An inspection contractor runs measuring rooms beside its customers' factories and needs a bridge coordinate measuring machine for castings, gearboxes and machined housings. It runs the machines itself and pays for their repair, so a fitter with hand tools must be able to reach and change wearing parts, and the axes should share spares. Parts are lifted on by crane and clamped with the contractor's own fixtures. Shop dust drifts in, and hands come near the machine while it moves.

If air or power fails, the axes must stop without damage to their guides, and the vertical axis must not drop.

The machine plugs into the contractor's separate controller, which supplies 48 V for the axis motors, 12 V for the probe head's motors and 24 V for the rest. It takes the contractor's motorised probe heads: 62 mm square, with a 25 mm shank 17 mm long. Hand-set heads are also used; they need a two-pole probe socket beside the head.

The maker is a sheet-metal and machining shop. It can't finish precision guideways of a metre or more, and the volume doesn't pay for press dies or moulds.

| Need | Target or limit |
|---|---|
| Volume | 120 machines a year |
| Measuring range, width x length x height | 800 x 1,000 x 700 mm |
| Workpiece | 800 kg, anywhere on the fixture grid |
| Fixture grid | M8, 4 x 5 points, 250 mm apart |
| Clear width for workpieces | at least 1,000 mm |
| Table height | 650 to 850 mm |
| Speed and acceleration, each linear axis | 350 mm/s, 0.7 m/s² |
| Length error to ISO 10360-2, L in mm | 5 µm + L/200 |
| Room | 20 ± 1 °C |
| Machine mass | at most 2,700 kg |
| Width x length x height | at most 1.75 x 2.3 x 3.4 m |
| Compressed air | 6 to 10 bar, at most 100 l/min of free air |

**Design reasoning**

**What the brief demands**

Three cases size the machine: 800 kg on a corner of the grid, a drive at its peak force, and a sudden loss of air at 350 mm/s. The error limit leaves 10 µm over a metre. A steel part and a granite machine differ by about 5 µm per metre for each degree, so one degree off uses half of that.

**Moving the bridge, not the workpiece**

1. The bridge travels and the table stands still. A travelling stone table of 1.1 x 1.1 x 0.15 m weighs about 535 kg. With the workpiece it needs 1,335 x 0.7 = 935 N, and it needs a second, longer stone under it, which breaks the mass limit. The bridge with carriage and quill is about 300 kg and needs 210 N.

2. Table, beam and quill are granite, bought lapped with steel inserts bonded in. This gets round the shop's limit on guideways. The table is 250 mm thick; 300 mm would add about 380 kg and bring the machine to 2,780 kg.

3. The beam is 160 x 175 mm, on legs 1,320 mm apart. Carriage and quill weigh 677 N and bend it by FL³/48EI = 8 µm at mid-span, with E at 60 GPa. That repeats, so the error map can remove it.

**Guiding on air**

4. All linear slides run on air pads, 30 in all. Rolling guides need no air, but their balls entering and leaving the load add ripple and friction. A pad averages the stone under it and doesn't wear while it floats.

5. The Y guide is a ledge of the table stone, 150 mm wide and 120 mm thick, left by a groove and a rebate. A bolted-on rail would add a joint that can creep. The guide lies at the right edge, outside the workpiece space.

6. The bridge stands on three lift pads: two of 100 mm in the bearing foot and one of 85 mm inside the slim leg. Two pairs of 80 mm side pads, 496 mm apart, steer it. The belt pulls up to 0.7 m from the mass centre, so its 450 N peak loads them with 450 x 0.7 / 0.496 = 635 N. Springs preload them with 850 N, so none is ever unloaded. Two sprung pads under the ledge hold the foot down.

7. Nine pads close the carriage round the beam. Twelve guide the quill at two levels, 246 mm apart. Fixed pads define each path and sprung pads press from the other side.

**Carrying the quill**

8. The quill weighs 189 N with its head. A counterweight would add as much again to the carriage. An air cylinder beside the quill would need its 870 mm body and its stroke one above the other in the tower. I put the cylinder inside the quill's 46 mm bore. It pulls 41 N per bar (412 mm²), so 4.6 bar balances the quill. Its 800 mm stroke covers the 728 mm between hard ends.

9. The Z motor's brake holds 1.5 N m x 400 = 600 N, three times the quill's weight, if the balance is lost.

**One drive, three times**

10. Each axis has a DC servo, a 6:1 belt reduction and an 18-tooth pulley on a steel-corded belt. A ball screw is stiffer, but its run-out pushes a floating slide sideways once a turn. One motor turn gives 18 x 5 / 6 = 15 mm, so 350 mm/s needs 1,400 of the motor's 2,000 rpm. Cartridge, shaft, pulleys and idler wheel are the same on all axes, which keeps the spares few.

| Axis | Needed | Rated | Peak |
|---|---|---|---|
| Y | 300 x 0.7 = 210 N | 225 N | 450 N |
| X | 69 x 0.7 = 48 N | 115 N | 345 N |
| Z, balanced | 19.3 x 0.7 = 14 N and seal friction | 115 N | 345 N |

11. The 17 mm shaft runs in two 6203 bearings 48 mm apart. A 900 N belt pull, 40 mm in front, loads the front one with 900 x 88 / 48 = 1,650 N and bends the shaft at its shoulder, 34 mm behind the belt, with 900 x 34 / 482 mm³ = 63 MPa.

12. The X belt is clamped to a 2 mm stainless leaf, stiff along the belt and soft across it, so it can't push the carriage aside.

**Stopping without touching stone**

13. A 2 litre receiver feeds the pads after a failure. Thirty 0.2 mm jets pass at most 2.4 l/min each, 1.2 l/s in all, so its pressure falls by about 0.6 bar a second. Relays put the motors on braking resistors; I expect the axes to stand within a second.

14. Limit switches trip 65, 35 and 12 mm before the hard ends of Y, X and Z. Hydraulic dampers stand at each end. The bridge brings ½ x 300 x 0.35² = 18 J to a damper rated for 60 J.

**Standing on three points**

15. Three rubber mounts carry the stone, so an uneven floor can't twist it. With 800 kg on the front row, the single front mount takes 10 + 7.8 = 18 kN of its 20 kN. The 80 x 80 x 5 tube under it sees 4.5 kN m, about 146 MPa at its vent hole, in S355. Two stops catch the stone if a load tips it.

**Keeping lines and dust in order**

16. A small board on each axis gathers its read head and limit switches, so one signal cable per axis passes the energy chains. Motor cables, hoses and signals keep separate lanes. Bellows cover the X and Y guides, but the slim leg's track and the lower quill lie bare. Dust protection stays open until both have wipers, which aren't in the model yet.

17. A 15 mm adapter plate clamps the head's shank with two set screws. Its arm carries the two-pole socket.

**How it is made**

- Bearing foot: sand-cast A356, then milled. A pattern pays at 120 a year; its inner walls and ends have 1.5° of draft.
- Legs: S235 sheet and tube, welded, with seats machined afterwards. They need stress relief, as does the foot.
- Stand: sawn S355 tube, welded.
- Carriage: 6061 plates of 18 to 25 mm, milled; dowel holes are reamed with the plates screwed together.
- Covers: laser-cut and folded, 1.5 mm steel for the skirt and 2 mm aluminium for the moving covers.
- Pads: turned, hard-anodised and lapped.
- Pulley guards: sintered nylon, which needs no mould.
- Bought: stone, motors, belts, bearings, cylinder, air units, scales, read heads, dampers, chains, bellows and head.

**Order of assembly and service**

1. Weld the stand, fit mounts and air units, lower the table and fit the Y drive to it.
2. Fit the bearing foot and its hold-down arms round the guide, then the Y belt.
3. Erect the legs and bolt on the beam.
4. Close the carriage round the beam, fit the X drive and belt, and lower in the quill with its cylinder.
5. Fit the mast, the Z drive and its belt, then lay cables and hoses. The pads' hoses are pushed in earlier, while the pads can still be reached.
6. Set the pads on air and square the axes.
7. Fit head and covers, then map the errors.

For service, a 214 x 860 mm door opens the tower to boards, balance regulator and Z motor. Each drive comes off as a unit. An endless belt goes on with its idler wheel loose. A 50 mm hatch reaches the adjuster of the slim leg's pad. How a fitter changes pads and balance cylinder with hand tools is still to be worked out.

**Check against the brief**

| Target | Verdict |
|---|---|
| Range 800 x 1,000 x 700 mm | Met; hard ends lie 874, 1,134 and 728 mm apart |
| 800 kg anywhere on the grid | Met by calculation for a resting load, 18 kN on a 20 kN mount. Setting down by crane isn't shown: 2 kN are left for the shock, so a lowering speed must be agreed with the contractor or the front mount made stronger |
| M8 grid | Met, 4 x 5 inserts, 250 mm apart |
| Clear width 1,000 mm | Met, about 1,104 mm |
| Table height | Met, 750 mm |
| 350 mm/s, 0.7 m/s² | Speed met, 1,400 of 2,000 rpm. Acceleration met by calculation: Y has only 15 N of rated force to spare, so drag of bellows and chain may draw on its peak force, which leaves 450 - 210 = 240 N for it |
| Length error at 20 ± 1 °C | Open: one degree takes 5 of the 10 µm over a metre, so the other errors must be added up first. To be tested after mapping |
| Mass 2,700 kg | Met by estimate, 2,400 kg |
| Size | Met by the machine itself, about 1.55 x 2.06 x 3.01 m; the light curtains need floor outside the limit, as a hand at 1.6 m/s covers 1.6 m in the second a stop may take |
| Air | Flow through the jets met by calculation, 72 l/min; regulator bleed, and pad pressure at a 6 bar supply, to be tested |
| Head, socket, controller | Met for the 25 mm shank, two poles and 48, 24 and 12 V; the plugs' pin layout is still to be agreed with the contractor |
| Safe stop | Brake force met; stopping on air to be tested. The pressure switch trips at 5 bar, where a 100 mm lift pad bears 2,700 x 5 / 5.5 = 2,450 N; braking loads it with up to 2,350 N, so softer braking or larger pads may be needed |
| Hands near moving parts | Missed. Pulleys are covered, but the bridge can push with 450 N, enough to crush a hand, and its pinch points are still to be tested. Before release it needs light curtains that stop the axes before a hand reaches them; with someone inside, the axes may only creep under the joystick. To be worked out are the measured stopping time, which sets the curtains' distance, their places beside the crane's path, how they notice someone inside, and how they join the stop circuit and the contractor's controller. The contractor must also agree to the floor they take. The model doesn't have these light curtains yet |
| 120 a year | Met without dies or moulds |

Weak spots that stay open:

- At the Y drive's peak a lift pad's film may fall below 1 µm, so the controller must limit acceleration. The contractor has yet to confirm that it can.
- No temperature is sensed; accuracy depends on the room. If the errors add up to too much, scales and workpiece need sensors.
- After a limit trip at full speed, Y may need about 105 mm to stop and has 65, and X about 50 mm and has 35, so their dampers take the rest. If the lift pads can't float under brake and damper together, which I have yet to calculate, Y needs more overrun.
- At 6 bar supply only 0.5 bar is left for filters and regulators ahead of the 5.5 bar pads. If their calculated losses are higher, filters or pads must grow.

design.py (build123d, millimetres) builds the pieces and their assembly, and ends with product, the parts list, where each made piece names the folder of its shop programs. Its other words: bodies: what moves as one, the first standing still; joins: how the copies of a body hold; joints: a tree, each at 0 in the pose drawn; stops: copies that meet at the end of a range; couples: gears, screws, belts and cables; followers: pushed along until they touch; order: each copy with the way it comes from, and how far; show: about six seconds of the product at work; slings: cloth or cord fast to two bodies; carries: the load of its use; yearly: how many are made in a year; spec: the ratings, loads, sizes and flows of such a product; drives: what moves each axis; tools: tool points with their payload; harnesses: wires and cables with their ends, holds and runs, cut to length; tolerances: datums, sizes and fits that matter, by piece. Part 1 of 5:

FILE: design.py
"""Moving-bridge coordinate measuring machine, 800 x 1000 x 700 mm: granite guides, air bearings, belt drives."""

import math
from collections import defaultdict
from contextlib import contextmanager
from itertools import permutations
from typing import NamedTuple

from build123d import *


X, Y, Z = Vector(1, 0, 0), Vector(0, 1, 0), Vector(0, 0, 1)
BOTH = (-1, 1)

# ---- Travel. Pieces are drawn in the frame of the table, the bearing foot, the carriage or the quill.
TABLE_TOP = 750
FOOT_X, FOOT_Y = 1375, 980
QUILL_X, QUILL_Y, QUILL_Z = 585, 835, 1340
MEASURED = {"X": (277, 1077), "Y": (430, 1430), "Z": (961, 1661)}
SWITCH_PAST, OVERRUN = 2, {"X": 35, "Y": 65, "Z": 12}  # from the measuring range to the limit switch, and from there to the hard end
X_ENDS, Y_ENDS, Z_ENDS = ([end + s * (SWITCH_PAST + OVERRUN[axis]) for s, end in zip(BOTH, MEASURED[axis])] for axis in "XYZ")
AIR_FILM = 0.006
PAD_ROOM = 23  # from a guide face to the wall that carries its pad

# ---- Table and stand
TABLE_W, TABLE_L, TABLE_T = 1380, 1860, 250
TABLE_UNDER = TABLE_TOP - TABLE_T
GUIDE_HALF, GUIDE_T = 75, 120  # the Y guide is a ledge of the table stone
GROOVE_W, GROOVE_DEPTH = 72, 90
INSERT_D, INSERT_L, INSERT_PITCH = 16, 25, 250
INSERTS = [(280 + i * INSERT_PITCH, 250 + j * INSERT_PITCH) for i in range(4) for j in range(5)]
SKIRT_X, SKIRT_Y, SKIRT_Z = (115, 1284), (60, 1524), (12, 490)
SKIRT_T, SKIRT_LIPS, SKIRT_SCREW_IN, SKIRT_SCREW_Z = 1.5, (18, 40), 21, (55, 456)
TUBE, TUBE_WALL = 80, 5
POST_Z, POST_PLATE_T = (40, 480), 16
POST_IN = SKIRT_T + TUBE / 2
POST_X, POST_Y = (SKIRT_X[0] + POST_IN, SKIRT_X[1] - POST_IN), (SKIRT_Y[0] + POST_IN, SKIRT_Y[1] - POST_IN)
LONG_RAIL, CROSS_RAIL = POST_Y[1] - POST_Y[0] - TUBE, POST_X[1] - POST_X[0] - TUBE
LOW_RAIL_Z, HIGH_RAIL_Z, BEARER_Y, BEARER_X = 120, 410, (240, 1380), (285, 700, 1115)
SEAT, SEAT_T, ISOLATOR_H, TIP_GAP = 160, 16, 34, 6
TRAY_X, TRAY_Y, TRAY_Z, TRAY_RAKE, TRAY_T = (SKIRT_X[1], 1510), (180, 1500), (315, 455), 25, 2.5
GROMMET_AT, GROMMET_SLOT = (BEARER_Y[1], 349), (104, 38)
HATCH_X, HATCH_Z = (470, 1170), (170, 370)  # service opening in the rear skirt
PANEL_X, PANEL_Z, PANEL_T = (480, 1180), (170, 440), 4
PANEL_Y = BEARER_Y[1] - TUBE / 2
AIR_X, AIR_Z, AIR_PITCH, AIR_DEPTH = 530, 270, 40, 44  # row of air modules
RECEIVER_X, RECEIVER_D, RECEIVER_L, RECEIVER_FOOT_T = 650, 100, 290, 3
CAP_X, CAP_Z, CAP_DEPTH = (1210, 1530), (530, 835), 98
GUARD_X, GUARD_IN, GUARD_H, BELT_SLOT, CABLE_NOTCH = (TABLE_W + 4, 1500), 10, 80, 9, (1243, 1261)
COVER_T = 2

# ---- Bearing foot and drive leg, from the middle of the guide's top face
FOOT_HALF, FOOT_T, DRAFT = 305, 25, 1.5
FOOT_TOP, FOOT_OUT, FOOT_IN = PAD_ROOM + FOOT_T, GUIDE_HALF + PAD_ROOM + FOOT_T, -126
FOOT_LOW, LUG_LOW, LUG_FROM = -GUIDE_T - PAD_ROOM, -72, 175
Y_PAD, SIDE_PAD_Z, HOLD_PAD_X = 248, -43, 41
COLUMN_HALF, COLUMN_T, COLUMN_LOW, COLUMN_HIGH = 67, 4, (-215, 215), (-95, 105)
SOLE_T, HEAD_T, HEAD_HALF, LEG_TOP = 14.5, 15, 74, 990
COLUMN_Z = (FOOT_TOP + SOLE_T, LEG_TOP)
RIB_Z, FORK_Z, FORK_L = (370, 680), 900, 147
LEG_HALF, SHOE_IN, SHOE_OUT, SHOE_HALF = 100, -163, 160, 373
SHOULDER_Z, KNEE_Z, SHOE_GAP, SHOE_LOW = (165, 228), 90, 6, -220
LEG_TOP_Y = (-135, 200)
APRON = [(-20, SHOE_LOW), (28, SHOE_LOW - 38), (318, SHOE_LOW - 38)]
Y_SENSOR_X = -62  # line of scale and limit switches

# ---- Beam and slim leg
BEAM_X, BEAM_Y, BEAM_Z = (5, 1460), (925, 1085), (1755, 1930)  # section
BEAM_BOLT_X, BEAM_BOLT_Y, BEAM_WASHER = ((36, 74), (1325, 1425)), (960, 1035), (10.5, 25, 4)  # 25 kN press the stone with 63 MPa
SLIM_X, SLIM_Y, SLIM_Z, SLIM_WALL = (5, 105), (925, 1125), (756, TABLE_TOP + LEG_TOP), 5
SLIM_SOLE_Z, SLIM_HOSE, SLIM_HATCH_D, SLIM_HATCH_Z = (783, 798), (28, 1098), 50, 824
END_T, END_Y, END_Z = 12, (900, 1236), (BEAM_Z[0], 1900)
HOOD_Y, HOOD_Z, HOOD_DEPTH = (845, 1265), (1742, 1996), 42
HOOD_SCREW_Y, HOOD_SCREW_Z = (924, 1099), (1775, 1869)
GUTTER_Y, GUTTER_H = (1173, 1237), 25

# ---- Bellows and what they ride on
Y_FOLDS, X_FOLDS, Y_FOLD_DEPTH, X_FOLD_DEPTH, CLOTH = 32, (30, 34), 24, 20, 2
SHOE_EVERY, SHOE_T = 4, 1
RAIL_X, RAIL_W, RAIL_T, RAIL_L = (-153, 63), 10, 4, TABLE_L + 2 * (CAP_DEPTH - COVER_T - CLOTH)  # from the Y guide's middle
TAPE_Y, TAPE_W, TAPE_T = 1015, 10, 0.5  # between the tracks of the pads
LEDGE_Y, LEDGE_LIP = (1227, 1257), 12

# ---- Carriage, from the quill's axis at the beam's underside
QUILL, QUILL_L, QUILL_BORE, QUILL_INSERT, ADAPTER_T = 80, 1180, 46, 26, 15
STONE_Y, STONE_H = (BEAM_Y[0] - QUILL_Y, BEAM_Y[1] - QUILL_Y), BEAM_Z[1] - BEAM_Z[0]
STONE_MID = sum(STONE_Y) / 2
DECK_T, WALL_T, ARM_T = 25, 20, 18
WINDOW = QUILL / 2 + PAD_ROOM
ARM, WING, KEEL = WINDOW + ARM_T, 154, 100  # half widths at the quill, over the beam and under it
WING_LIFT = 3  # the wings pass over the slim leg's head
TOP_Z, BOTTOM_Z = (STONE_H + PAD_ROOM, STONE_H + PAD_ROOM + DECK_T), (-PAD_ROOM - DECK_T, -PAD_ROOM)
MAIN_Y, REAR_Y = (STONE_Y[0] - PAD_ROOM - WALL_T, STONE_Y[0] - PAD_ROOM), (STONE_Y[1] + PAD_ROOM, STONE_Y[1] + PAD_ROOM + WALL_T)
X_PAD, X_PAD_IN, X_TOP_PAD, Z_PAD_PAIR, X_SENSOR_Y = 112, 33, 100, 20.5, 232
TOP_PAD_Y, UNDER_PAD_Y = 133, 215  # set apart so that the under pad's spring balances the quill's overhang
MAST_HALF, MAST_Y, MAST_Z, MAST_WALL, MAST_R, MAST_PLATE_T = 20, (105, 185), (TOP_Z[1] + 10, 1220), 6, 9, 10
RACK_X, RACK_Z, RACK_T, RACK_WINDOW = (-18, 110), (275, 760), 5, ((22, 52), (440, 510))  # panel on the mast for boards and regulator
STONE_TOP, YOKE_LIFT = ADAPTER_T + QUILL_L, 20  # the cylinder's port lies in the gap between stone and yoke
QUILL_TOP, YOKE_T, LEAD_AT = STONE_TOP + YOKE_LIFT, 5, (0, 21)  # the head's cable runs down the bore beside the cylinder

# ---- Balance cylinder, ISO 6432 size 25
CYLINDER_BORE, CYLINDER_STROKE, BARREL_D, CYLINDER_CAP, CYLINDER_END, PISTON_H = 25, 800, 27, (30, 30), 22, 26
CYLINDER_L = CYLINDER_STROKE + PISTON_H + 2 * CYLINDER_END
NECK_D, NECK_L, NECK_NUT, PORT_FACE, G18 = 22, 22, (27, 7), 13, (9.73, 0.907)
ROD_D, ROD_THREAD, ROD_OUT, ROD_NUT = 10, 40, 28, (16, 5)  # with the rod right in, its thread begins 28 from the cap
MAST_ARM_T, ROD_SEAT = 8, (12, 21, 6.5)  # DIN 6319 C and D: bore, outside, height of the pair
ROD_TIP = MAST_Z[1] + MAST_ARM_T + ROD_SEAT[2] + ROD_NUT[1] + 2.5

# ---- Tower and cheeks, in the carriage's frame
TOWER_HALF, TOWER_FRONT, TOWER_REAR, TOWER_TOP_Y = 118, -105, 325, (-57, 259)
TOWER_LOW, TOWER_HEM, TOWER_KNEE, TOWER_TOP = -69, -5, 355, 1250
HUMP_Y, HUMP_Z, PAN_HALF, PAN_REAR = 475, 280, 107, 315
CHEEK_HALF, CHEEK_Y, CHEEK_Z = WING + COVER_T, (-45, 253), 285
DOOR, DOOR_LAP = (214, 860), 24  # service door in the tower's back

# ---- Air pads
PAD_T, PAD_PORT_Z, BALL_R, BALL_SUNK, ADJUSTER_L = 18, 10, 4, 4, 46
LIFT_PAD_D, SLIM_PAD_D, LIFT_PAD_T, LIFT_GROOVE_DEEP = 100, 85, 21, 0.1
COLLAR_D, COLLAR_Z, SOCKET_D, KEEPER = 16, 21.5, 10, (6, 2)  # an O-ring behind the ball keeps the pad on until the stone is there
PLUNGER_D, PLUNGER_L, STACK_L, JET_D, JET_L, GROOVE_RATIO = 10, 18, 12, 2, 3, 0.8
STACKS = {1: ("Disc springs", 20, STACK_L), 2: ("Paired disc springs", 11, STACK_L), 3: ("Tripled disc springs", 7, 11.1)}  # discs nested: sets in series, pressed length
PRELOAD_HEX = {"Preload screw": (38, 46), "Long preload screw": (46, 52)}
TEE_Z, TEE_HALF, FITTING_L = 10, 11, 14

# ---- Drive, alike on all three axes: z along the shaft, the mounting face at y = -DRIVE_H
DRIVE_H, DRIVE_RIM, BRACKET_T, BRACKET_HALF, MOTOR_AT, FLANGE_END, BOLT_Z = 47, 44, 5, 34, 110, -88, (-76, -24)
DRIVE_BOLTS, IDLER_BOLTS = [(10, BOLT_Z[0]), *((70, z) for z in BOLT_Z)], [(s * 18, z) for s in BOTH for z in BOLT_Z]
Y_IDLER_BOLTS, Y_IDLER_REACH = [(-x, z) for x, z in DRIVE_BOLTS], 90
MOTOR_D, MOTOR_PILOT, MOTOR_PCD, MOTOR_SHAFT = 60, 22, 40, 6
MOTOR_TEETH, WHEEL_TEETH, FINE_PITCH, FINE_Z = 16, 96, 3, (3, 15)  # GT3 belt, 9 wide
PULLEY_TEETH, BELT_PITCH, PULLEY_D, PULLEY_Z, BELT_W, BELT_T = 18, 5, 27.4, (23, 45), 16, 1.3  # AT5 belt
BELT_Z, BELT_BACK, FLANGE_D = sum(PULLEY_Z) / 2, PULLEY_D / 2 + BELT_T, 32
SHAFT_D, NOSE_D, SHAFT_COLLAR, SHAFT_END, END_FLOAT = 17, 12, 22, 53, 0.1
CARTRIDGE_L, CARTRIDGE_D, CARTRIDGE_FLANGE, CARTRIDGE_PILOT, CARTRIDGE_PCD = 60, 48, 70, 47, 59
ECCENTRIC, CLAMP_L, CLAMP_W, CLAMP_T, STANDOFF_L, SPACER_L = 3, 50, 36, 3, 21, 19
SHAFT_BEARING, IDLER_BEARING = (SHAFT_D, 24.4, 40, 12), (15, 18, 24, 5)  # 6203 and 6802: bore, between the rings, outside, width
HOUSING_GRIP, SHAFT_GRIP = 0.01, 0.004  # M7 and k5
SWITCH_L, SWITCH_H, SWITCH_TRIP = 28, 17, 10  # a switch trips when its target reaches so far under the slide
STOP_FACE, STOP_UPRIGHT, STOP_TAIL_T, TARGET_T, STOP_ASIDE = -10, 16, 8, 3, {"Y": 40, "X": 6}
GUARD_WALL, GUARD_TOP, IDLER_GUARD = 2.5, SHAFT_END + 5.5, (24, 23)
READER_L, READER_W, READER_Z = 44, 27, (1, 17)

# ---- Energy chains and boards
CHAIN_R, CHAIN_H, CHAIN_BAR, CHAIN_PLAY, CHAIN_PITCH, LUG_T = 90, 30, (16, 4, 1.5), 0.25, 35, 4.5
Y_CHAIN_X, Y_CHAIN_W, Y_CHAIN_WALL, Y_CHAIN_ENDS, Y_CHAIN_BEND = 1450, 100, 5, (950, FOOT_Y + 95), 640
X_CHAIN_Y, X_CHAIN_W, X_CHAIN_WALL, X_CHAIN_ENDS, X_CHAIN_BEND = 1206, 56, 4.4, (655, QUILL_X - 70), 318
AXIS_BOARD, MAIN_BOARD, BOARD_T, BOARD_LIFT, BOARD_EDGE = (80, 50), (220, 100), 1.6, 8, 4.5

D_SUB_Y, D_SUBS = -32, {37: (14, 63.5), 25: (-66, 47.1), 15: (78, 33.3)}  # pins: place and screw pitch, IEC 60807-3
SCALE_NETS, MOTOR_NETS = ["A+", "A-", "B+", "B-", "REF+", "REF-"], ["M+", "M-", "TACHO+", "TACHO-"]
MOTOR_PINS, MOTOR_SCREEN, BRAKE_NETS = (1, 5, 2, 6, 3, 7), 4, ["RUN", "BRAKE"]
TRUNK_NETS, READER_NETS = ["+24V", "GND", *SCALE_NETS, "LIMIT1", "LIMIT2", "BALANCE", "LOCK", "SCREEN"], ["+5V", "GND", *SCALE_NETS, "SCREEN"]
HEAD_NETS = [*(f"{axis}_{net}" for axis in ("HEAD_A", "HEAD_B") for net in ("M+", "M-", "ANGLE")), "HEAD_LOCK+", "HEAD_LOCK-", "HEAD_REF", "HEAD_0V", "PROBE", "PROBE_RETURN", "SCREEN"]

# ---- Probe head, from the quill's end
HEAD_W, HEAD_Z, HEAD_BALL, HEAD_PIVOT = 62, (-76, -18), 60, -101
SHANK_D, SHANK_L, SHANK_FLAT, SHANK_SCREW = 25, 17, 11, (8, 25)
PROBE_Z, PROBE_L, STYLUS_L = -136, 38, 20
HOUSING_X, HOUSING_Y, HOUSING_Z = (64, 92), (-QUILL / 2, -4), (-22, 22)  # the lug beside the quill's end
PROBE_SOCKET, SOCKET_FLANGE, SOCKET_L = (12, 9), (14, 1.5), 23  # in the lug, for a hand-set head's probe lead
WIRE_WAY_D, WIRE_WAY_L, WIRE_WAY_SLANT = 7, 50, 9

# ---- Things on the table
SPHERE_AT, SPHERE_BASE, SPHERE_D, STEM_D, STEM_L = (530, 1125), (45, 110, 65), 25, 32, 130
STRAP_AT, JOYSTICK_AT = (530, 1250), (860, 105)

# ---- Standard sizes: coarse pitch, clearance hole, cap head and its key
PITCH = {2: 0.4, 3: 0.5, 4: 0.7, 5: 0.8, 6: 1, 8: 1.25, 10: 1.5, 12: 1.75, 16: 2}
CLEAR = {3: 3.4, 4: 4.5, 5: 5.5, 6: 6.6, 8: 9, 10: 11}
CAP_HEAD = {3: (5.5, 2.5), 4: (7, 3), 5: (8.5, 4), 6: (10, 5), 8: (13, 6), 10: (16, 8)}
POST_D, POST_STUD, POST_PAD, POST_PAD_T, SEAM_GAP = 16, 12, 30, 15, 0.2


def frame(at, z=Z, x=None):
    return Location(Plane(origin=at, z_dir=z, x_dir=x))


def point(place, at):
    return (place * Pos(Vector(at))).position


def heading(place, way):
    return point(place, way) - place.position


class Screws(NamedTuple):
    """Like screws that point one way. They bear at the points `at`, and pass `grip` of material before their thread."""
    kind: str
    d: int
    length: float
    grip: float
    way: Vector
    at: list
    sunk: float = 0

    @property
    def name(self):
        return f"{self.kind} screw M{self.d}x{self.length}"

    @property
    def depth(self):
        return math.ceil(self.length - self.grip + 1.5 * PITCH[self.d])

    def places(self):
        return [frame(p, -self.way) for p in self.at]

    def moved(self, place):
        return self._replace(way=heading(place, self.way), at=[point(place, p) for p in self.at])

    def threads(self, through=0):
        mouths = [Vector(p) + self.way * self.grip for p in self.at]
        return [thread(self.d, p, p + self.way * (through or self.depth)) for p in mouths]


class Posts(NamedTuple):
    """Turned posts that stand on the points `at` and carry a cover."""
    length: int
    out: Vector
    at: list

    @property
    def studs(self):
        return Screws("Stud", 8, POST_STUD, 0, -self.out, self.at)

    @property
    def screws(self):
        return Screws("Button", 5, 10, COVER_T, -self.out, [Vector(p) + self.out * (self.length + COVER_T) for p in self.at])


class Dowels(NamedTuple):
    """ISO 2338 pins whose free ends lie at `at`. They slip through `grip` of one piece and are pressed into the next."""
    d: int
    length: int
    grip: float
    way: Vector
    at: list

    def places(self):
        return [frame(p, -self.way) for p in self.at]

    def moved(self, place):
        return self._replace(way=heading(place, self.way), at=[point(place, p) for p in self.at])


class Damper(NamedTuple):
    """A hydraulic end damper: its thread, stroke, body length and button; and of its stop block the height of the axis, half width, tail and places of the screws."""
    d: int
    pitch: float
    stroke: int
    length: int
    button: int
    height: int
    half: int = 12
    tail: int = -66
    spots: tuple = ((-58, 0), (-38, 0))

    @property
    def place(self):
        return frame((0, 0, self.height), X, Y)

    def screws(self, under=0):
        return Screws("Cap", 6, 20, STOP_TAIL_T + under, -Z, [(*spot, STOP_TAIL_T + under) for spot in self.spots])


class Hub(NamedTuple):
    """A pulley's hub: its set screws and their directions, and the width, length and middle of its DIN 6885 A key."""
    d: int
    bore: int
    set_screw: int
    ways: tuple
    key: tuple = ()

    @property
    def keyseat(self):
        return self.bore / 2 - (self.key[0] + 1) / 2


class Pad(NamedTuple):
    """An air pad on the stone at `at`. Air passes its fitting along `flow`; `seat` is how far from the stone its locknut bears.
    `sprung` is the number of nested disc springs that press it on, each with about 280 N; a pad with none is fixed."""
    d: int
    at: tuple
    normal: Vector
    port: Vector
    flow: Vector
    seat: float
    sprung: int = 0
    last: bool = False

    @property
    def place(self):
        return frame(Vector(self.at) + self.normal * AIR_FILM, self.normal, self.port)

    @property
    def fitting(self):
        return frame(point(self.place, (self.d / 2 - 1, 0, PAD_PORT_Z)), self.port, self.flow)

    @property
    def thread(self):
        return 16 if self.sprung else 12


def of_axis(axis, net):
    """A net's name on the interface board, where the three axes meet."""
    return net if net in ("+24V", "GND", "SCREEN", *BRAKE_NETS) else f"{axis}_{net}"


def thread(d, start, end, male=False, pitch=None):
    return {"male": male, "d": d, "pitch": pitch or PITCH[d], "from": Vector(start), "to": Vector(end)}


# ---- Features. Each works on the part that is being built.
def block(x, y, z, mode=Mode.ADD):
    with Locations((min(x), min(y), min(z))):
        Box(abs(x[1] - x[0]), abs(y[1] - y[0]), abs(z[1] - z[0]), align=Align.MIN, mode=mode)


def boss(d, z0, z1, places=(Location(),), mode=Mode.ADD):
    with Locations(*[place * Pos(0, 0, (z0 + z1) / 2) for place in places]):
        Cylinder(d / 2, abs(z1 - z0), mode=mode)


def bore(d, z0, z1, places=(Location(),)):
    boss(d, z0, z1, places, Mode.SUBTRACT)


def outline(points, plane=Plane.XY):
    """A sketch through points (u, v), or (u, v, corner radius)."""
    corners = [p[:2] for p in points]
    turning = sum(a[0] * b[1] - b[0] * a[1] for a, b in zip(corners, corners[1:] + corners[:1]))
    with BuildSketch(plane) as sketch:
        Polygon(*corners[:: 1 if turning > 0 else -1], align=None)
        for u, v, radius in (p for p in points if len(p) == 3):
            fillet(sketch.vertices().sort_by_distance((u, v, 0))[0], radius)
    return sketch.sketch


def pane(u, v, radius=0, plane=Plane.XY):
    corners = [(u[0], v[0]), (u[1], v[0]), (u[1], v[1]), (u[0], v[1])]
    return outline([(*p, radius) if radius else p for p in corners], plane)


def mirrored(half):
    return half + [(-p[0], *p[1:]) for p in half[::-1]]


def turned(profile):
    """Revolves a profile of (diameter, z) about the z axis."""
    revolve(outline([(p[0] / 2, *p[1:]) for p in profile], Plane.XZ), Axis.Z)


def hexagon(flats, z0, z1, mode=Mode.ADD):
    with BuildSketch(Plane.XY.offset(z0)) as sketch:
        RegularPolygon(flats / 2, 6, major_radius=False)
    extrude(sketch.sketch, z1 - z0, mode=mode)


def box_tube(u, v, wall, radius, length, plane=Plane.XY):
    extrude(pane(u, v, radius, plane), length)
    extrude(pane((u[0] + wall, u[1] - wall), (v[0] + wall, v[1] - wall), radius - wall, plane), length, mode=Mode.SUBTRACT)


def clearance(*sets):
    for s in sets:
        bore(CLEAR[s.d], -s.grip, 0, s.places())
        if s.sunk:
            bore(math.ceil(CAP_HEAD[s.d][0] + 1), 0, s.sunk, s.places())


def drilled(d, depth, mouths, angle=140):
    """A blind hole down from each mouth, ending in the drill's point."""
    bore(d, -depth, 0, mouths)
    with Locations(*[mouth * Pos(0, 0, -depth) for mouth in mouths]):
        Cone(0, d / 2, d / 2 * math.tan(math.radians(90 - angle / 2)), align=(Align.CENTER, Align.CENTER, Align.MAX), mode=Mode.SUBTRACT)


def blind_thread(d, depth, mouths):
    bore(d, -depth, 0, mouths)
    drilled(round(d - PITCH[d] + 0.01, 1), depth + math.ceil(2 * PITCH[d]), mouths)


def tapped(*sets, through=0):
    for s in sets:
        mouths = [place * Pos(0, 0, -s.grip) for place in s.places()]
        if through:
            bore(s.d, -through, 0, mouths)
        else:
            blind_thread(s.d, s.depth, mouths)


def dowel_holes(*sets):
    for s in sets:
        bore(s.d + 0.02, -s.grip, 2, s.places())


def dowel_seats(*sets, through=0):
    for s in sets:
        drilled(s.d - 0.01, through or s.length - s.grip + 3, [place * Pos(0, 0, -s.grip) for place in s.places()])


def adjuster_threads(pads):
    for pad in pads:
        bore(pad.thread, PAD_ROOM - 1, pad.seat + 1, [pad.place])


def folded(t, out, *faces):
    """Sheet of thickness t behind the given outer faces, with bends of radius t.
    The first face looks along `out`; each later one is bent from the earlier face with which it shares an edge.
    Other shared edges are corner seams."""
    faces = [[Vector(p) for p in face] for face in faces]
    sides = [list(zip(face, face[1:] + face[:1])) for face in faces]
    winding = [sum((a.cross(b) for a, b in side), Vector()).normalized() for side in sides]
    inward = [[n.cross(b - a).normalized() for a, b in side] for n, side in zip(winding, sides)]
    normals, setback, seam, bends = [winding[0] * math.copysign(1, winding[0].dot(out))], defaultdict(float), defaultdict(float), []
    for j in range(1, len(faces)):
        i, e, f = next((i, e, f) for i in range(j) for e, s in enumerate(sides[i]) for f, r in enumerate(sides[j]) if s in (r, r[::-1]))
        u, v, n = inward[i][e], inward[j][f], normals[i]
        angle, convex, axis = 180 - u.get_angle(v), v.dot(n) < 0, v.cross(u).normalized()
        setback[i, e] = setback[j, f] = (2 * t if convex else t) * math.tan(math.radians(angle / 2))
        normals.append(n.rotate(Axis((0, 0, 0), axis), angle))
        bends.append((i, e, j, f, axis, angle, n * (-2 * t if convex else t)))
    for (i, side), (j, other) in permutations(enumerate(sides), 2):
        for e, f in ((e, f) for e, s in enumerate(side) for f, r in enumerate(other) if s in (r, r[::-1]) and not setback[i, e]):
            seam[i, e] = t / math.tan(math.radians(inward[i][e].get_angle(inward[j][f]) / 2)) + SEAM_GAP
    flats = []
    for i, face in enumerate(faces):
        flats.append([])
        for e, corner in enumerate(face):
            (u, p), (v, q) = ((inward[i][g], setback[i, g] + seam[i, g]) for g in ((e - 1) % len(face), e))
            flats[i].append(corner + (u * (p - q * u.dot(v)) + v * (q - p * u.dot(v))) / (1 - u.dot(v) ** 2))
        extrude(Face(Wire.make_polygon(flats[i])), t, dir=-normals[i])
    for i, e, j, f, axis, angle, to_centre in bends:
        spans = []
        for k, g in ((i, e), (j, f)):
            count = len(faces[k])
            a, b = flats[k][g], flats[k][(g + 1) % count]
            relief = (b - a).normalized() * t  # where two bends meet
            spans.append(sorted((p - flats[i][e]).dot(axis) for p in (a + relief * (setback[k, (g - 1) % count] > 0), b - relief * (setback[k, (g + 1) % count] > 0))))
        a, b = flats[i][e] + axis * max(s[0] for s in spans), flats[i][e] + axis * min(s[1] for s in spans)
        revolve(Face(Wire.make_polygon([a, b, b - normals[i] * t, a - normals[i] * t])), Axis(a + to_centre, axis), angle)


def strip(left, right):
    """The faces between two rows of points."""
    return [[left[k], right[k], right[k + 1], left[k + 1]] for k in range(len(left) - 1)]


def flange(a, b, reach, mitre=0):
    """The face that stands on the edge a to b, its free corners cut back by `mitre`."""
    a, b = Vector(a), Vector(b)
    along = (b - a).normalized() * mitre
    return [a, b, b + reach - along, a + reach + along]


# ---- Frames of the sub-assemblies and of the units on them
FOOT, CARRIAGE, RAM = Pos(FOOT_X, FOOT_Y, TABLE_TOP), Pos(QUILL_X, QUILL_Y, BEAM_Z[0]), Pos(QUILL_X, QUILL_Y, QUILL_Z)
Y_BELT_X, Y_DRIVE_Z, Y_ANCHOR_Y = 45, -160, -110
X_BELT_Y, X_DRIVE_Z, X_BELT_X = BEAM_Y[1] + STANDOFF_L + DRIVE_H, 1885, (48, 1316)
Z_BELT_X, Z_DRIVE_Y, Z_BELT_Z = -MAST_HALF - DRIVE_H, 95, (290, 1178)
Y_DRIVE = frame((FOOT_X + Y_BELT_X, TABLE_L + DRIVE_H, TABLE_TOP + Y_DRIVE_Z), -Z, -X)
Y_IDLER = frame((FOOT_X + Y_BELT_X, -DRIVE_H, TABLE_TOP + Y_DRIVE_Z), -Z, X)
X_IDLER, X_DRIVE = (frame((x, X_BELT_Y, X_DRIVE_Z), Z, X) for x in X_BELT_X)
Z_DRIVE, Z_IDLER = (frame((Z_BELT_X, Z_DRIVE_Y, z), -Y, Z) for z in Z_BELT_Z)
LEAF_T, LEAF_REACH, NUT_PLATE_T, ANCHOR_T = 2, 77, 5, 6
Y_CLAMP = frame((Y_BELT_X - BELT_BACK, Y_ANCHOR_Y, Y_DRIVE_Z - BELT_Z), X, Y)
X_CLAMP = frame((25, X_BELT_Y - BELT_BACK - QUILL_Y, X_DRIVE_Z + BELT_Z - BEAM_Z[0]), Y, X)
Z_CLAMP = frame((Z_BELT_X + BELT_BACK, Z_DRIVE_Y - BELT_Z, QUILL_TOP - 35), -X, Z)
SHIM_T = X_CLAMP.position.Y - LEAF_T - REAR_Y[1]

# From 350 mm/s the dampers take 18 J of the bridge with 370 N, 4.3 J of the carriage with 215 N and 1.2 J of the quill with 120 N
# The Z dampers stand far enough off the mast for the limit switches not to sense their steel buttons
DAMPERS = {"Y": Damper(20, 1.5, 50, 115, 16, 30, 18, -50, ((-38, -11), (-38, 11))), "X": Damper(14, 1, 20, 85, 10, 24), "Z": Damper(14, 1, 10, 62, 10, 37)}
STOP_BLOCKS = {"X": "Stop block", "Y": "Y stop block", "Z": "Z stop block"}
YOKE_ENDS = (Z_ENDS[0] + QUILL_TOP - BEAM_Z[0], Z_ENDS[1] + QUILL_TOP + YOKE_T - BEAM_Z[0])
FOOT_STRIKE = FOOT_HALF + 0.5  # the foot's drafted end, where it meets a damper
Y_STOPS = [frame((FOOT_X + Y_SENSOR_X + STOP_ASIDE["Y"], y + s * FOOT_STRIKE, TABLE_TOP), Z, Y * -s) for s, y in zip(BOTH, Y_ENDS)]
X_STOPS = [frame((x + s * WING, QUILL_Y + X_SENSOR_Y - STOP_ASIDE["X"], BEAM_Z[1]), Z, X * -s) for s, x in zip(BOTH, X_ENDS)]
Z_STOPS = [frame((0, MAST_Y[0], z), -Y, Z * -s) for s, z in zip(BOTH, YOKE_ENDS)]
SWITCH_IN = SWITCH_L / 2 + 3
Y_SWITCHES = [frame((Y_SENSOR_X, s * (FOOT_HALF - SWITCH_IN), PAD_ROOM), -Z, Y * s) for s in BOTH]
X_SWITCHES = [frame((s * (WING - SWITCH_IN), X_SENSOR_Y, TOP_Z[0]), -Z, X * s) for s in BOTH]
Z_SWITCHES = [frame((0, MAST_Y[0], z - s * (SWITCH_L / 2 + 1)), -Y, Z * s) for s, z in zip(BOTH, YOKE_ENDS)]
Y_READER, X_READER = frame((Y_SENSOR_X, 0, 0), Z, -Y), frame((0, X_SENSOR_Y, STONE_H), Z, -X)
Z_READER = frame((QUILL / 2, MAIN_Y[0] - READER_W / 2, 60), X, -Z)
Y_MANIFOLD, X_MANIFOLD, Z_MANIFOLD = frame((FOOT_OUT, 0, -70), X, Y), frame((0, REAR_Y[1], 75), Y, -X), frame((MAST_HALF, sum(MAST_Y) / 2, 262), X, -Z)
SLIM_HATCH = frame((sum(SLIM_X) / 2, SLIM_Y[1], SLIM_HATCH_Z), Y)
RACK_REAR = MAST_Y[1] + RACK_T
BALANCE = frame((32, RACK_REAR, 560), Y, -X)
MAIN_BOARD_AT = frame((1020, PANEL_Y + BOARD_LIFT, 245), Y, -X)
Y_BOARD = frame((-COLUMN_HALF - BOARD_LIFT, 60, 115), -X, -Y)
X_BOARD, Z_BOARD = (frame((66, RACK_REAR + BOARD_LIFT, z), Y, -X) for z in (320, 400))
AIR_MODULES = [frame((AIR_X + k * AIR_PITCH, PANEL_Y, AIR_Z), Y, -X) for k in range(9)]
RECEIVER = frame((RECEIVER_X, PANEL_Y - PANEL_T, AIR_Z), -Y, X)
Y_CHAIN_LOW = TRAY_Z[0] + TRAY_T
CHAIN_RISE = 2 * CHAIN_R + CHAIN_H
Y_CHAIN_TOP = Y_CHAIN_LOW + CHAIN_RISE - TABLE_TOP

# ---- Air pads, in the order in which the air reaches them
# At 5.5 bar, pads of 38, 50, 60, 80, 85 and 100 mm float under up to 510, 890, 1260, 1800, 2350 and 2700 N.
# The drives' peak forces load a side pad of Y with 850 +- 630 N, a lift pad with up to 1560 +- 1020 N and a side pad of the quill with 270 +- 200 N; the slim leg's pad carries up to 1410 +- 360 N.
Y_PADS = [[Pad(60, (HOLD_PAD_X, s * Y_PAD, -GUIDE_T), -Z, X, Y * s, FOOT_TOP, sprung=2),
           Pad(80, (GUIDE_HALF, s * Y_PAD, SIDE_PAD_Z), X, -Z, Y * -s, FOOT_TOP),
           Pad(LIFT_PAD_D, (0, s * Y_PAD, 0), Z, Y * -s, -X, FOOT_TOP),
           Pad(80, (-GUIDE_HALF, s * Y_PAD, SIDE_PAD_Z), -X, Y * -s, -Z, -FOOT_IN - GUIDE_HALF, sprung=3, last=True)] for s in BOTH]
SLIM_PAD = Pad(SLIM_PAD_D, (sum(SLIM_X) / 2, sum(BEAM_Y) / 2, TABLE_TOP), Z, X * 0.6 + Y * 0.8, X * 0.8 - Y * 0.6, SLIM_SOLE_Z[1] - TABLE_TOP, last=True)
WALL_SEAT, DECK_SEAT, ARM_SEAT = PAD_ROOM + WALL_T, PAD_ROOM + DECK_T, PAD_ROOM + ARM_T
REAR_PADS = [Pad(60, (s * X_PAD, STONE_Y[1], STONE_H / 2), Y, X * -s, Z, WALL_SEAT, sprung=2) for s in BOTH]
TOP_PADS = [Pad(80, (s * X_TOP_PAD, TOP_PAD_Y, STONE_H), Z, X * -s, -Y, DECK_SEAT) for s in BOTH]
FRONT_PADS = [Pad(60, (s * X_PAD, STONE_Y[0], z), -Y, X * -s, -Z, WALL_SEAT, last=z == X_PAD_IN) for s in BOTH for z in (STONE_H - X_PAD_IN, X_PAD_IN)]
UNDER_PAD = Pad(60, (0, UNDER_PAD_Y, 0), -Z, X, -Y, DECK_SEAT, sprung=1, last=True)
X_PADS = [[REAR_PADS[0], TOP_PADS[0], *FRONT_PADS[:2]], [REAR_PADS[1], TOP_PADS[1], *FRONT_PADS[2:]], [UNDER_PAD]]
Z_PADS = [[Pad(38 if shift else 50, normal * (QUILL / 2) + flow * shift + Z * (sum(level) / 2), normal, port, flow, ARM_SEAT, sprung=int(normal in (Y, X)), last=normal == X)
           for normal, flow, shift in ((-Y, -X, -Z_PAD_PAIR), (-Y, -X, Z_PAD_PAIR), (-X, Y, 0), (Y, X, -Z_PAD_PAIR), (Y, X, Z_PAD_PAIR), (X, -Y, 0))]
          for level, port in ((BOTTOM_Z, Z), (TOP_Z, -Z))]

# ---- Screws of the base
POST_PLACES = [Pos(POST_X[i], POST_Y[j], 0) * Rot(0, 0, 90 * k) for k, (i, j) in enumerate(((0, 0), (1, 0), (1, 1), (0, 1)))]
POST_SCREWS = [Screws("Button", 5, 10, SKIRT_T, way, [way * -POST_IN + side * (SKIRT_SCREW_IN - POST_IN) + Z * z for z in SKIRT_SCREW_Z]) for way, side in ((X, Y), (Y, X))]
SKIRT_SCREWS = [s.moved(place) for place in POST_PLACES for s in POST_SCREWS]
TRAY_SCREWS = Screws("Button", 5, 10, SKIRT_T + TRAY_T, -X, [(TRAY_X[0] + TRAY_T, 290 + 340 * k, HIGH_RAIL_Z) for k in range(4)])
CAP_POSTS = [Posts(CAP_DEPTH - COVER_T, Y * s, [(x, y, z) for x, z in ((1232, 545), (1232, 640), (1410, 728))]) for s, y in zip(BOTH, (0, TABLE_L))]
IDLER_POST = Posts(CAP_DEPTH - COVER_T - BRACKET_T, Y, [(18, BRACKET_T - DRIVE_H, -18)])
SADDLE_SCREW, SADDLE_THREADS = Screws("Button", 4, 6, 2, -Z, [(0, 0, 2)]), defaultdict(list)  # the wiring enters each cable saddle under the piece that carries it
RECEIVER_SCREWS = Screws("Button", 5, 10, RECEIVER_FOOT_T, -Z, [(i * 80, j * 60, RECEIVER_FOOT_T) for i in BOTH for j in BOTH])
AIR_SCREWS = Screws("Cap", 4, 50, AIR_DEPTH, -Z, [(s * 14, s * 19, AIR_DEPTH) for s in BOTH])

# ---- Screws of the units that all axes share
def bracket_screws(spots, length=16, grip=BRACKET_T):
    return Screws("Cap", 6, length, grip, -Y, [(x, BRACKET_T - DRIVE_H, z) for x, z in spots])


def board_screws(size):
    columns = (-1, 0, 1) if size == MAIN_BOARD else BOTH
    return Screws("Cap", 3, 6, BOARD_T, -Z, [(i * (size[0] / 2 - BOARD_EDGE), j * (size[1] / 2 - BOARD_EDGE), BOARD_T) for i in columns for j in BOTH])


def board_studs(size):
    return board_screws(size)._replace(grip=BOARD_T + BOARD_LIFT, length=BOARD_T + BOARD_LIFT + 6)


def circle_of(count, pcd, z, x=0, start=0):
    return [Vector(x, 0, z) + (X * (pcd / 2)).rotate(Axis.Z, start + 360 * k / count) for k in range(count)]


BRACKET_BOLTS = {axis: [bracket_screws(DRIVE_BOLTS, *size).moved(drive), bracket_screws(spots, *size).moved(idler)] for axis, drive, idler, spots, *size in (
    ("Y", Y_DRIVE, Y_IDLER, Y_IDLER_BOLTS, 16), ("X", X_DRIVE, X_IDLER, IDLER_BOLTS, 35, BRACKET_T + STANDOFF_L), ("Z", Z_DRIVE, Z_IDLER, IDLER_BOLTS, 12))}
MOTOR_SCREWS = Screws("Button", 4, 12, BRACKET_T, -Z, circle_of(4, MOTOR_PCD, 0, MOTOR_AT))  # all four stand clear of the reduction belt
CARTRIDGE_SCREWS = Screws("Cap", 4, 10, 6, Z, circle_of(3, CARTRIDGE_PCD, -BRACKET_T - 6, start=90))
AXLE_SCREW = Screws("Cap", 6, 16, BRACKET_T, Z, [(0, ECCENTRIC, PULLEY_Z[0] - 3 - BRACKET_T)])
AXLE_TURN = {"Y": Rot(0, 0, 90), "X": Location(), "Z": Location()}  # each eccentric stands across its belt, in the middle of its throw
SHAFT_TAIL = -CARTRIDGE_L - END_FLOAT
SHAFT_SCREW = Screws("Cap", 6, 12, 2, Z, [(0, 0, SHAFT_TAIL - 2)])
CLAMP_SCREWS = Screws("Button", 4, 10, CLAMP_T + BELT_T, -Z, [(i * 15, j * 12, CLAMP_T + BELT_T) for i in BOTH for j in BOTH])
X_CLAMP_SCREWS = CLAMP_SCREWS._replace(length=12, grip=CLAMP_SCREWS.grip + LEAF_T)
DRIVE_GUARD_SCREWS = Screws("Cap", 4, 10, 5, -Z, [(62, s * 12, 5) for s in BOTH], GUARD_TOP - 5)
IDLER_GUARD_SCREWS = Screws("Cap", 4, 10, 5, -Z, [(s * 18, -28, PULLEY_Z[0] + 2) for s in BOTH])
LEAF_SCREWS = Screws("Button", 6, 20, LEAF_T + SHIM_T, -Z, [(LEAF_REACH, j * 15, 0) for j in BOTH])
SWITCH_SCREWS = Screws("Cap", 3, 20, SWITCH_H - 3.5, -Z, [(-8, s * 4.5, SWITCH_H - 3.5) for s in BOTH], 3.5)
READER_SCREWS = Screws("Cap", 3, 35, READER_W, Y, [(s * 9, -READER_W / 2, 11) for s in BOTH])
READER_BLOCK_SCREWS = Screws("Cap", 4, 30, DECK_T - 5, -Z, [(s * 16, READER_W / 2 + 6, DECK_SEAT - 5) for s in BOTH], 5)
MANIFOLD_SCREWS = Screws("Cap", 4, 25, 16, -Z, [(s * 15, 10, 16) for s in BOTH])
BALANCE_SCREWS = Screws("Cap", 4, 35, 30, -Z, [(s * 13, s * 13, 30) for s in BOTH])

# ---- Screws of the bridge
HOLD_SCREWS = [Screws("Cap", 8, 45, FOOT_T, Z, [(FOOT_OUT - 10, s * Y_PAD + k * 22, FOOT_LOW - FOOT_T) for k in BOTH]) for s in BOTH]
COLUMN_SCREWS = Screws("Cap", 10, 35, SOLE_T, -Z, [(s * 84, k * 190, COLUMN_Z[0]) for s in BOTH for k in (-1, 0, 1)])
COLUMN_DOWELS = Dowels(8, 28, SOLE_T, -Z, [(s * 84, s * 120, COLUMN_Z[0]) for s in BOTH])
ANCHOR_SCREWS = Screws("Cap", 8, 20, ANCHOR_T, Z, [(FOOT_OUT - 10, Y_ANCHOR_Y + s * 24, FOOT_LOW - ANCHOR_T) for s in BOTH])
Y_TOW_Y, TOW_T = (60, 140), 3
Y_TOW_SCREWS = Screws("Cap", 5, 12, TOW_T, -X, [(FOOT_OUT + TOW_T, y, FOOT_LOW + 25) for y in (Y_TOW_Y[0] + 15, Y_TOW_Y[1] - 15)])
STAY_X, STAY_Y = (80, 152), FOOT_HALF + 8
STAY_SCREWS = Screws("Cap", 5, 12, TOW_T, -Z, [(x, FOOT_HALF - 15, FOOT_TOP + TOW_T) for x in (90, 112)])
Y_CHAIN_SCREWS = [Screws("Button", 4, 12, TRAY_T + LUG_T, Z, [(Y_CHAIN_X + s * 40, Y_CHAIN_ENDS[0] - 10, TRAY_Z[0]) for s in BOTH]),
                  Screws("Button", 4, 12, TOW_T + LUG_T, -Z, [(Y_CHAIN_X + s * 40, Y_CHAIN_ENDS[1] - 10, TABLE_TOP + Y_CHAIN_TOP + TOW_T) for s in (-1, 0.4)])]
X_CHAIN_SCREWS = [Screws("Button", 4, 12, COVER_T + LUG_T, Z, [(X_CHAIN_ENDS[0] - 10, X_CHAIN_Y + s * 8.5, BEAM_Z[0] - COVER_T) for s in BOTH]),
                  Screws("Button", 4, 12, TOW_T + LUG_T, -Z, [(X_CHAIN_ENDS[1] - 10, X_CHAIN_Y + s * 8.5, BEAM_Z[0] + CHAIN_RISE + TOW_T) for s in BOTH])]
INNER_POSTS = Posts(FOOT_IN - SHOE_IN - COVER_T, -X, [(FOOT_IN, s * 225, 15) for s in BOTH])
OUTER_POSTS = Posts(SHOE_OUT - COVER_T - FOOT_OUT, X, [(FOOT_OUT, s * 288, SIDE_PAD_Z) for s in BOTH])
COLUMN_POSTS = Posts(SHOE_OUT - COVER_T - COLUMN_HALF - POST_PAD_T, X, [(COLUMN_HALF + POST_PAD_T, s * 155, 105) for s in BOTH])
BEAM_BOLTS = [Screws("Cap", 10, 200, STONE_H + BEAM_WASHER[2], -Z, [(x, y, BEAM_Z[1] + BEAM_WASHER[2]) for x in xs for y in BEAM_BOLT_Y]) for xs in BEAM_BOLT_X]
BEAM_DOWELS = [Dowels(8, 28, 14, -Z, [Vector(sum(xs) / 2, sum(BEAM_BOLT_Y) / 2, BEAM_Z[0] + 14) + reach * s for s in BOTH]) for xs, reach in zip(BEAM_BOLT_X, (Y * 17.5, X * 50))]
END_SCREWS = [Screws("Cap", 6, 16, END_T - 7, X * -s, [(x + s * (END_T - 7), y, z) for y in (945, 1065) for z in (1795, 1850)], 7) for s, x in zip(BOTH, BEAM_X)]
HOOD_SCREWS = [Screws("Button", 5, 10, COVER_T, X * -s, [(x + s * (END_T + COVER_T), y, z) for y in HOOD_SCREW_Y for z in HOOD_SCREW_Z]) for s, x in zip(BOTH, BEAM_X)]
GUTTER_SCREWS = Screws("Button", 4, 12, COVER_T, Z, [(x + s * END_T / 2, X_CHAIN_Y + k * 16, BEAM_Z[0] - COVER_T) for s, x in zip(BOTH, BEAM_X) for k in BOTH])

# ---- Screws of the carriage and the quill
TOP_SCREWS = [Screws("Cap", 6, 40, DECK_T, -Z, [(s * x, sum(wall) / 2, TOP_Z[1]) for s in BOTH for x in (74, 138)]) for wall in (MAIN_Y, REAR_Y)]
BOTTOM_SCREWS = [Screws("Cap", 6, 40, DECK_T, Z, [(s * 90, sum(wall) / 2, BOTTOM_Z[0]) for s in BOTH]) for wall in (MAIN_Y, REAR_Y)]
TOP_DOWELS, BOTTOM_DOWELS = ([Dowels(6, 40, DECK_T, way, [(s * x, sum(wall) / 2, z) for s in BOTH]) for wall in (MAIN_Y, REAR_Y)] for way, x, z in ((-Z, 106, TOP_Z[1]), (Z, 73, BOTTOM_Z[0])))
FACE_SCREWS = Screws("Cap", 6, 35, ARM_T, Y, [(s * (ARM - ARM_T / 2), -ARM, sum(level) / 2) for s in BOTH for level in (BOTTOM_Z, TOP_Z)])
MAST_SCREWS = Screws("Cap", 8, 25, MAST_PLATE_T, -Z, [(s * 34, y, MAST_Z[0]) for s in BOTH for y in (128, 195)])
RACK_SCREWS = Screws("Button", 5, 10, RACK_T, -Y, [(0, RACK_REAR, RACK_Z[0] + 20 + 200 * k) for k in range(3)])
X_TOW_X = (-100, -25)
X_TOW_SCREWS = Screws("Cap", 5, 12, TOW_T, -Y, [(x, REAR_Y[1] + TOW_T, 188) for x in (X_TOW_X[0] + 10, X_TOW_X[1] - 10)])
PAN_SCREWS = Screws("Button", 6, 30, COVER_T + SPACER_L, Z, [(s * 80, y, TOWER_LOW) for s in BOTH for y in (110, 250)])
FACE_POSTS = [Posts(TOWER_HALF - COVER_T - round(ARM), X * s, [(s * ARM, ARM_T / 2 - ARM, z) for z in (15, 160)]) for s in BOTH]
MAST_POSTS = [Posts(TOWER_HALF - COVER_T - MAST_HALF - POST_PAD_T, X * s, [(s * (MAST_HALF + POST_PAD_T), MAST_Y[0] + 15, 790)]) for s in BOTH]
CHEEK_SCREWS = [Screws("Button", 5, 10, COVER_T, X * -s, [(s * CHEEK_HALF, sum(MAIN_Y) / 2, z) for z in (20, 160)]) for s in BOTH]
DOOR_SCREWS = Screws("Button", 4, 10, COVER_T, -Z, [(i * (DOOR[0] / 2 - 11), j * (DOOR[1] / 2 - 40), COVER_T) for i in BOTH for j in (-1, 0, 1)])
QUILL_CORNERS = [(i * QUILL_INSERT, j * QUILL_INSERT) for i in BOTH for j in BOTH]
YOKE_SCREWS = Screws("Cap", 5, 35, YOKE_T + YOKE_LIFT, -Z, [(*corner, QUILL_TOP + YOKE_T) for corner in QUILL_CORNERS])
ADAPTER_SCREWS = Screws("Cap", 5, 20, ADAPTER_T - 6, Z, [(*corner, 6) for corner in QUILL_CORNERS], 6)
SHANK_CLAMPS = [frame((0, 0, ADAPTER_T / 2), way) for way in (-Y, -X)]
SOCKET_AT = frame((HOUSING_X[1], sum(HOUSING_Y) / 2, ADAPTER_T / 2), X, Y)
HOUSING_SCREWS = Screws("Cap", 4, 30, HOUSING_X[1] - HOUSING_X[0] - 5, -Z, [(s * 12.5, 0, -5) for s in BOTH], 5).moved(SOCKET_AT)
WIRE_WAY = frame((HOUSING_X[0], sum(HOUSING_Y) / 2, ADAPTER_T / 2), X.rotate(Axis.Z, -WIRE_WAY_SLANT))
WIRE_RISER = Pos(point(WIRE_WAY, Z * -WIRE_WAY_L) + Z * (ADAPTER_T / 2))
WIRE_HOLES = [(WIRE_WAY_D + 1.5, (ADAPTER_T + WIRE_WAY_D) / 2 + 0.5, WIRE_RISER), (WIRE_WAY_D, WIRE_WAY_L, WIRE_WAY)]


# ======== Table and stand
TABLE_THREADS = [*BRACKET_BOLTS["Y"], *(DAMPERS["Y"].screws(TARGET_T).moved(stop) for stop in Y_STOPS), *(posts.studs for posts in CAP_POSTS)]


def make_table():
    """Lapped granite. A groove in its top and a rebate under its edge leave the Y guide."""
    groove, ledge = (FOOT_X - GUIDE_HALF - GROOVE_W, FOOT_X - GUIDE_HALF), FOOT_X + GUIDE_HALF
    with BuildPart() as part:
        block((0, ledge), (0, TABLE_L), (TABLE_UNDER, TABLE_TOP))
        block((TABLE_W, ledge), (0, TABLE_L), (TABLE_UNDER, TABLE_TOP - GUIDE_T), Mode.SUBTRACT)
        chamfer([e for e in part.edges() if e.center().X < groove[0]], 4)
        block(groove, (0, TABLE_L), (TABLE_TOP - GROOVE_DEPTH, TABLE_TOP), Mode.SUBTRACT)
        chamfer([e for e in part.edges().filter_by(Axis.Y).group_by(Axis.Z)[-1] if e.center().X > groove[0] + 1], 2)
        bore(INSERT_D + 0.2, -INSERT_L - 0.5, 0, [Pos(x, y, TABLE_TOP) for x, y in INSERTS])
        tapped(*TABLE_THREADS, *SADDLE_THREADS["Table"])
    return part.part


def make_table_insert():
    """M8 for clamping sets."""
    with BuildPart() as part:
        boss(INSERT_D, 0, INSERT_L)
        chamfer(part.edges().filter_by(GeomType.CIRCLE), 0.5)
        bore(8, 0, INSERT_L)
    return part.part


def make_stand_post():
    half = (-TUBE / 2, TUBE / 2)
    with BuildPart() as part:
        box_tube(half, half, TUBE_WALL, 2 * TUBE_WALL, POST_Z[1] - POST_Z[0], Plane.XY.offset(POST_Z[0]))
        tapped(*POST_SCREWS, through=TUBE_WALL)
    return part.part


def rail(length, screws=()):
    """Square tube along z, with a vent for welding."""
    half = (-TUBE / 2, TUBE / 2)
    with BuildPart() as part:
        box_tube(half, half, TUBE_WALL, 2 * TUBE_WALL, length)
        bore(6.6, -TUBE_WALL, 0, [frame((0, TUBE / 2, length / 2), Y)])
        tapped(*screws, through=TUBE_WALL)
    return part.part


def long_rail_at(x, z):
    return frame((x, POST_Y[0] + TUBE / 2, z), Y, X)


def make_long_rail():
    return rail(LONG_RAIL)


def make_tray_rail():
    return rail(LONG_RAIL, [TRAY_SCREWS.moved(long_rail_at(POST_X[1], HIGH_RAIL_Z).inverse()), *SADDLE_THREADS["Tray rail"]])


def make_cross_rail():
    return rail(CROSS_RAIL, SADDLE_THREADS["Cross rail"])


def tapped_square(side, t, d):
    with BuildPart() as part:
        extrude(pane((-side / 2, side / 2), (-side / 2, side / 2), 10), t)
        bore(d, 0, t)
    return part.part


def make_post_plate():
    return tapped_square(TUBE - 4, POST_PLATE_T, 16)


def make_isolator_seat():
    return tapped_square(SEAT, SEAT_T, 12)


def make_post_pad():
    return tapped_square(POST_PAD, POST_PAD_T, 8)


def make_levelling_foot():
    with BuildPart() as part:
        turned([(0, 0), (60, 0), (60, 5), (30, 9), (16, 9), (16, 90), (0, 90)])
        hexagon(24, 9, 15)
    return part.part

def make_isolator():
    """One at the front and two at the rear. They carry 7 to 10 kN and 6 to 7.5 kN; 800 kg on the front row of inserts bring the first to 18 kN."""
    stud = [(0, 1 - SEAT_T), (10, 1 - SEAT_T), (12, 2 - SEAT_T), (12, 0)]
    with BuildPart() as part:
        turned([*stud, (SEAT, 0), (SEAT, 4), (SEAT - 8, 8), (SEAT - 8, ISOLATOR_H - 8), (SEAT, ISOLATOR_H - 4), (SEAT, ISOLATOR_H), (0, ISOLATOR_H)])
    return part.part


TIP_STUD = (-12, 14)


def make_tip_stop():
    """Catches the stone if a load tips it. Isolator and rail sink by 4.5 mm at most; the stop is set 1 mm under the loaded stone and locked."""
    top = ISOLATOR_H - TIP_GAP
    with BuildPart() as part:
        turned([(0, TIP_STUD[0]), (10, TIP_STUD[0]), (12, TIP_STUD[0] + 1), (12, top - 9), (50, top - 9), (50, top, 2), (0, top)])
        hexagon(19, TIP_STUD[1], top - 9)
    return part.part


def skirt(out, a, b):
    """A panel from corner a to corner b, with a lip turned in at top and bottom."""
    along, low, high = (Vector(b) - Vector(a)).normalized() * 6, Z * SKIRT_Z[0], Z * SKIRT_Z[1]
    a, b = Vector(a), Vector(b)
    face = [a + along + low, b - along + low, b + low + Z * 6, b + high - Z * 6, b - along + high, a + along + high, a + high - Z * 6, a + low + Z * 6]
    folded(SKIRT_T, out, face, *(flange(face[k], face[k + 1], out * -lip, lip) for k, lip in zip((0, 4), SKIRT_LIPS)))
    clearance(*(s for s in SKIRT_SCREWS if s.way == -out))


def make_front_skirt():
    with BuildPart() as part:
        skirt(-Y, *((x, SKIRT_Y[0]) for x in SKIRT_X))
    return part.part


def make_rear_skirt():
    with BuildPart() as part:
        skirt(Y, *((x, SKIRT_Y[1]) for x in SKIRT_X))
        extrude(pane(HATCH_X, HATCH_Z, 20, Plane.XZ.offset(-SKIRT_Y[1])), SKIRT_T, mode=Mode.SUBTRACT)
    return part.part


def make_left_skirt():
    with BuildPart() as part:
        skirt(-X, (SKIRT_X[0], SKIRT_Y[0] + 2), (SKIRT_X[0], SKIRT_Y[1] - 2))
    return part.part


def grommet_slot(grow, x):
    with BuildSketch(Plane.YZ.offset(x)) as sketch:
        with Locations(GROMMET_AT):
            RectangleRounded(GROMMET_SLOT[0] + 2 * grow, GROMMET_SLOT[1] + 2 * grow, 10 + grow)
    return sketch.sketch


def make_right_skirt():
    with BuildPart() as part:
        skirt(X, (SKIRT_X[1], SKIRT_Y[0] + 2), (SKIRT_X[1], SKIRT_Y[1] - 2))
        extrude(grommet_slot(0, SKIRT_X[1]), -SKIRT_T, mode=Mode.SUBTRACT)
        clearance(TRAY_SCREWS)
    return part.part


def make_chain_tray():
    """A plain wall closes its front; the Y motor's cable leaves by the open rear."""
    floor, wall = [(TRAY_X[i], TRAY_Y[j], TRAY_Z[0]) for i, j in ((0, 0), (0, 1), (1, 1), (1, 0))], Z * (TRAY_Z[1] - TRAY_Z[0])
    with BuildPart() as part:
        folded(TRAY_T, -Z, floor, *(flange(floor[k], floor[k + 1], wall, TRAY_RAKE) for k in (0, 2)), flange(floor[3], floor[0], wall + Y * TRAY_RAKE))
        extrude(grommet_slot(0, TRAY_X[0]), TRAY_T, mode=Mode.SUBTRACT)
        clearance(TRAY_SCREWS, Y_CHAIN_SCREWS[0])
        tapped(*SADDLE_THREADS["Chain tray"], through=TRAY_T)
    return part.part
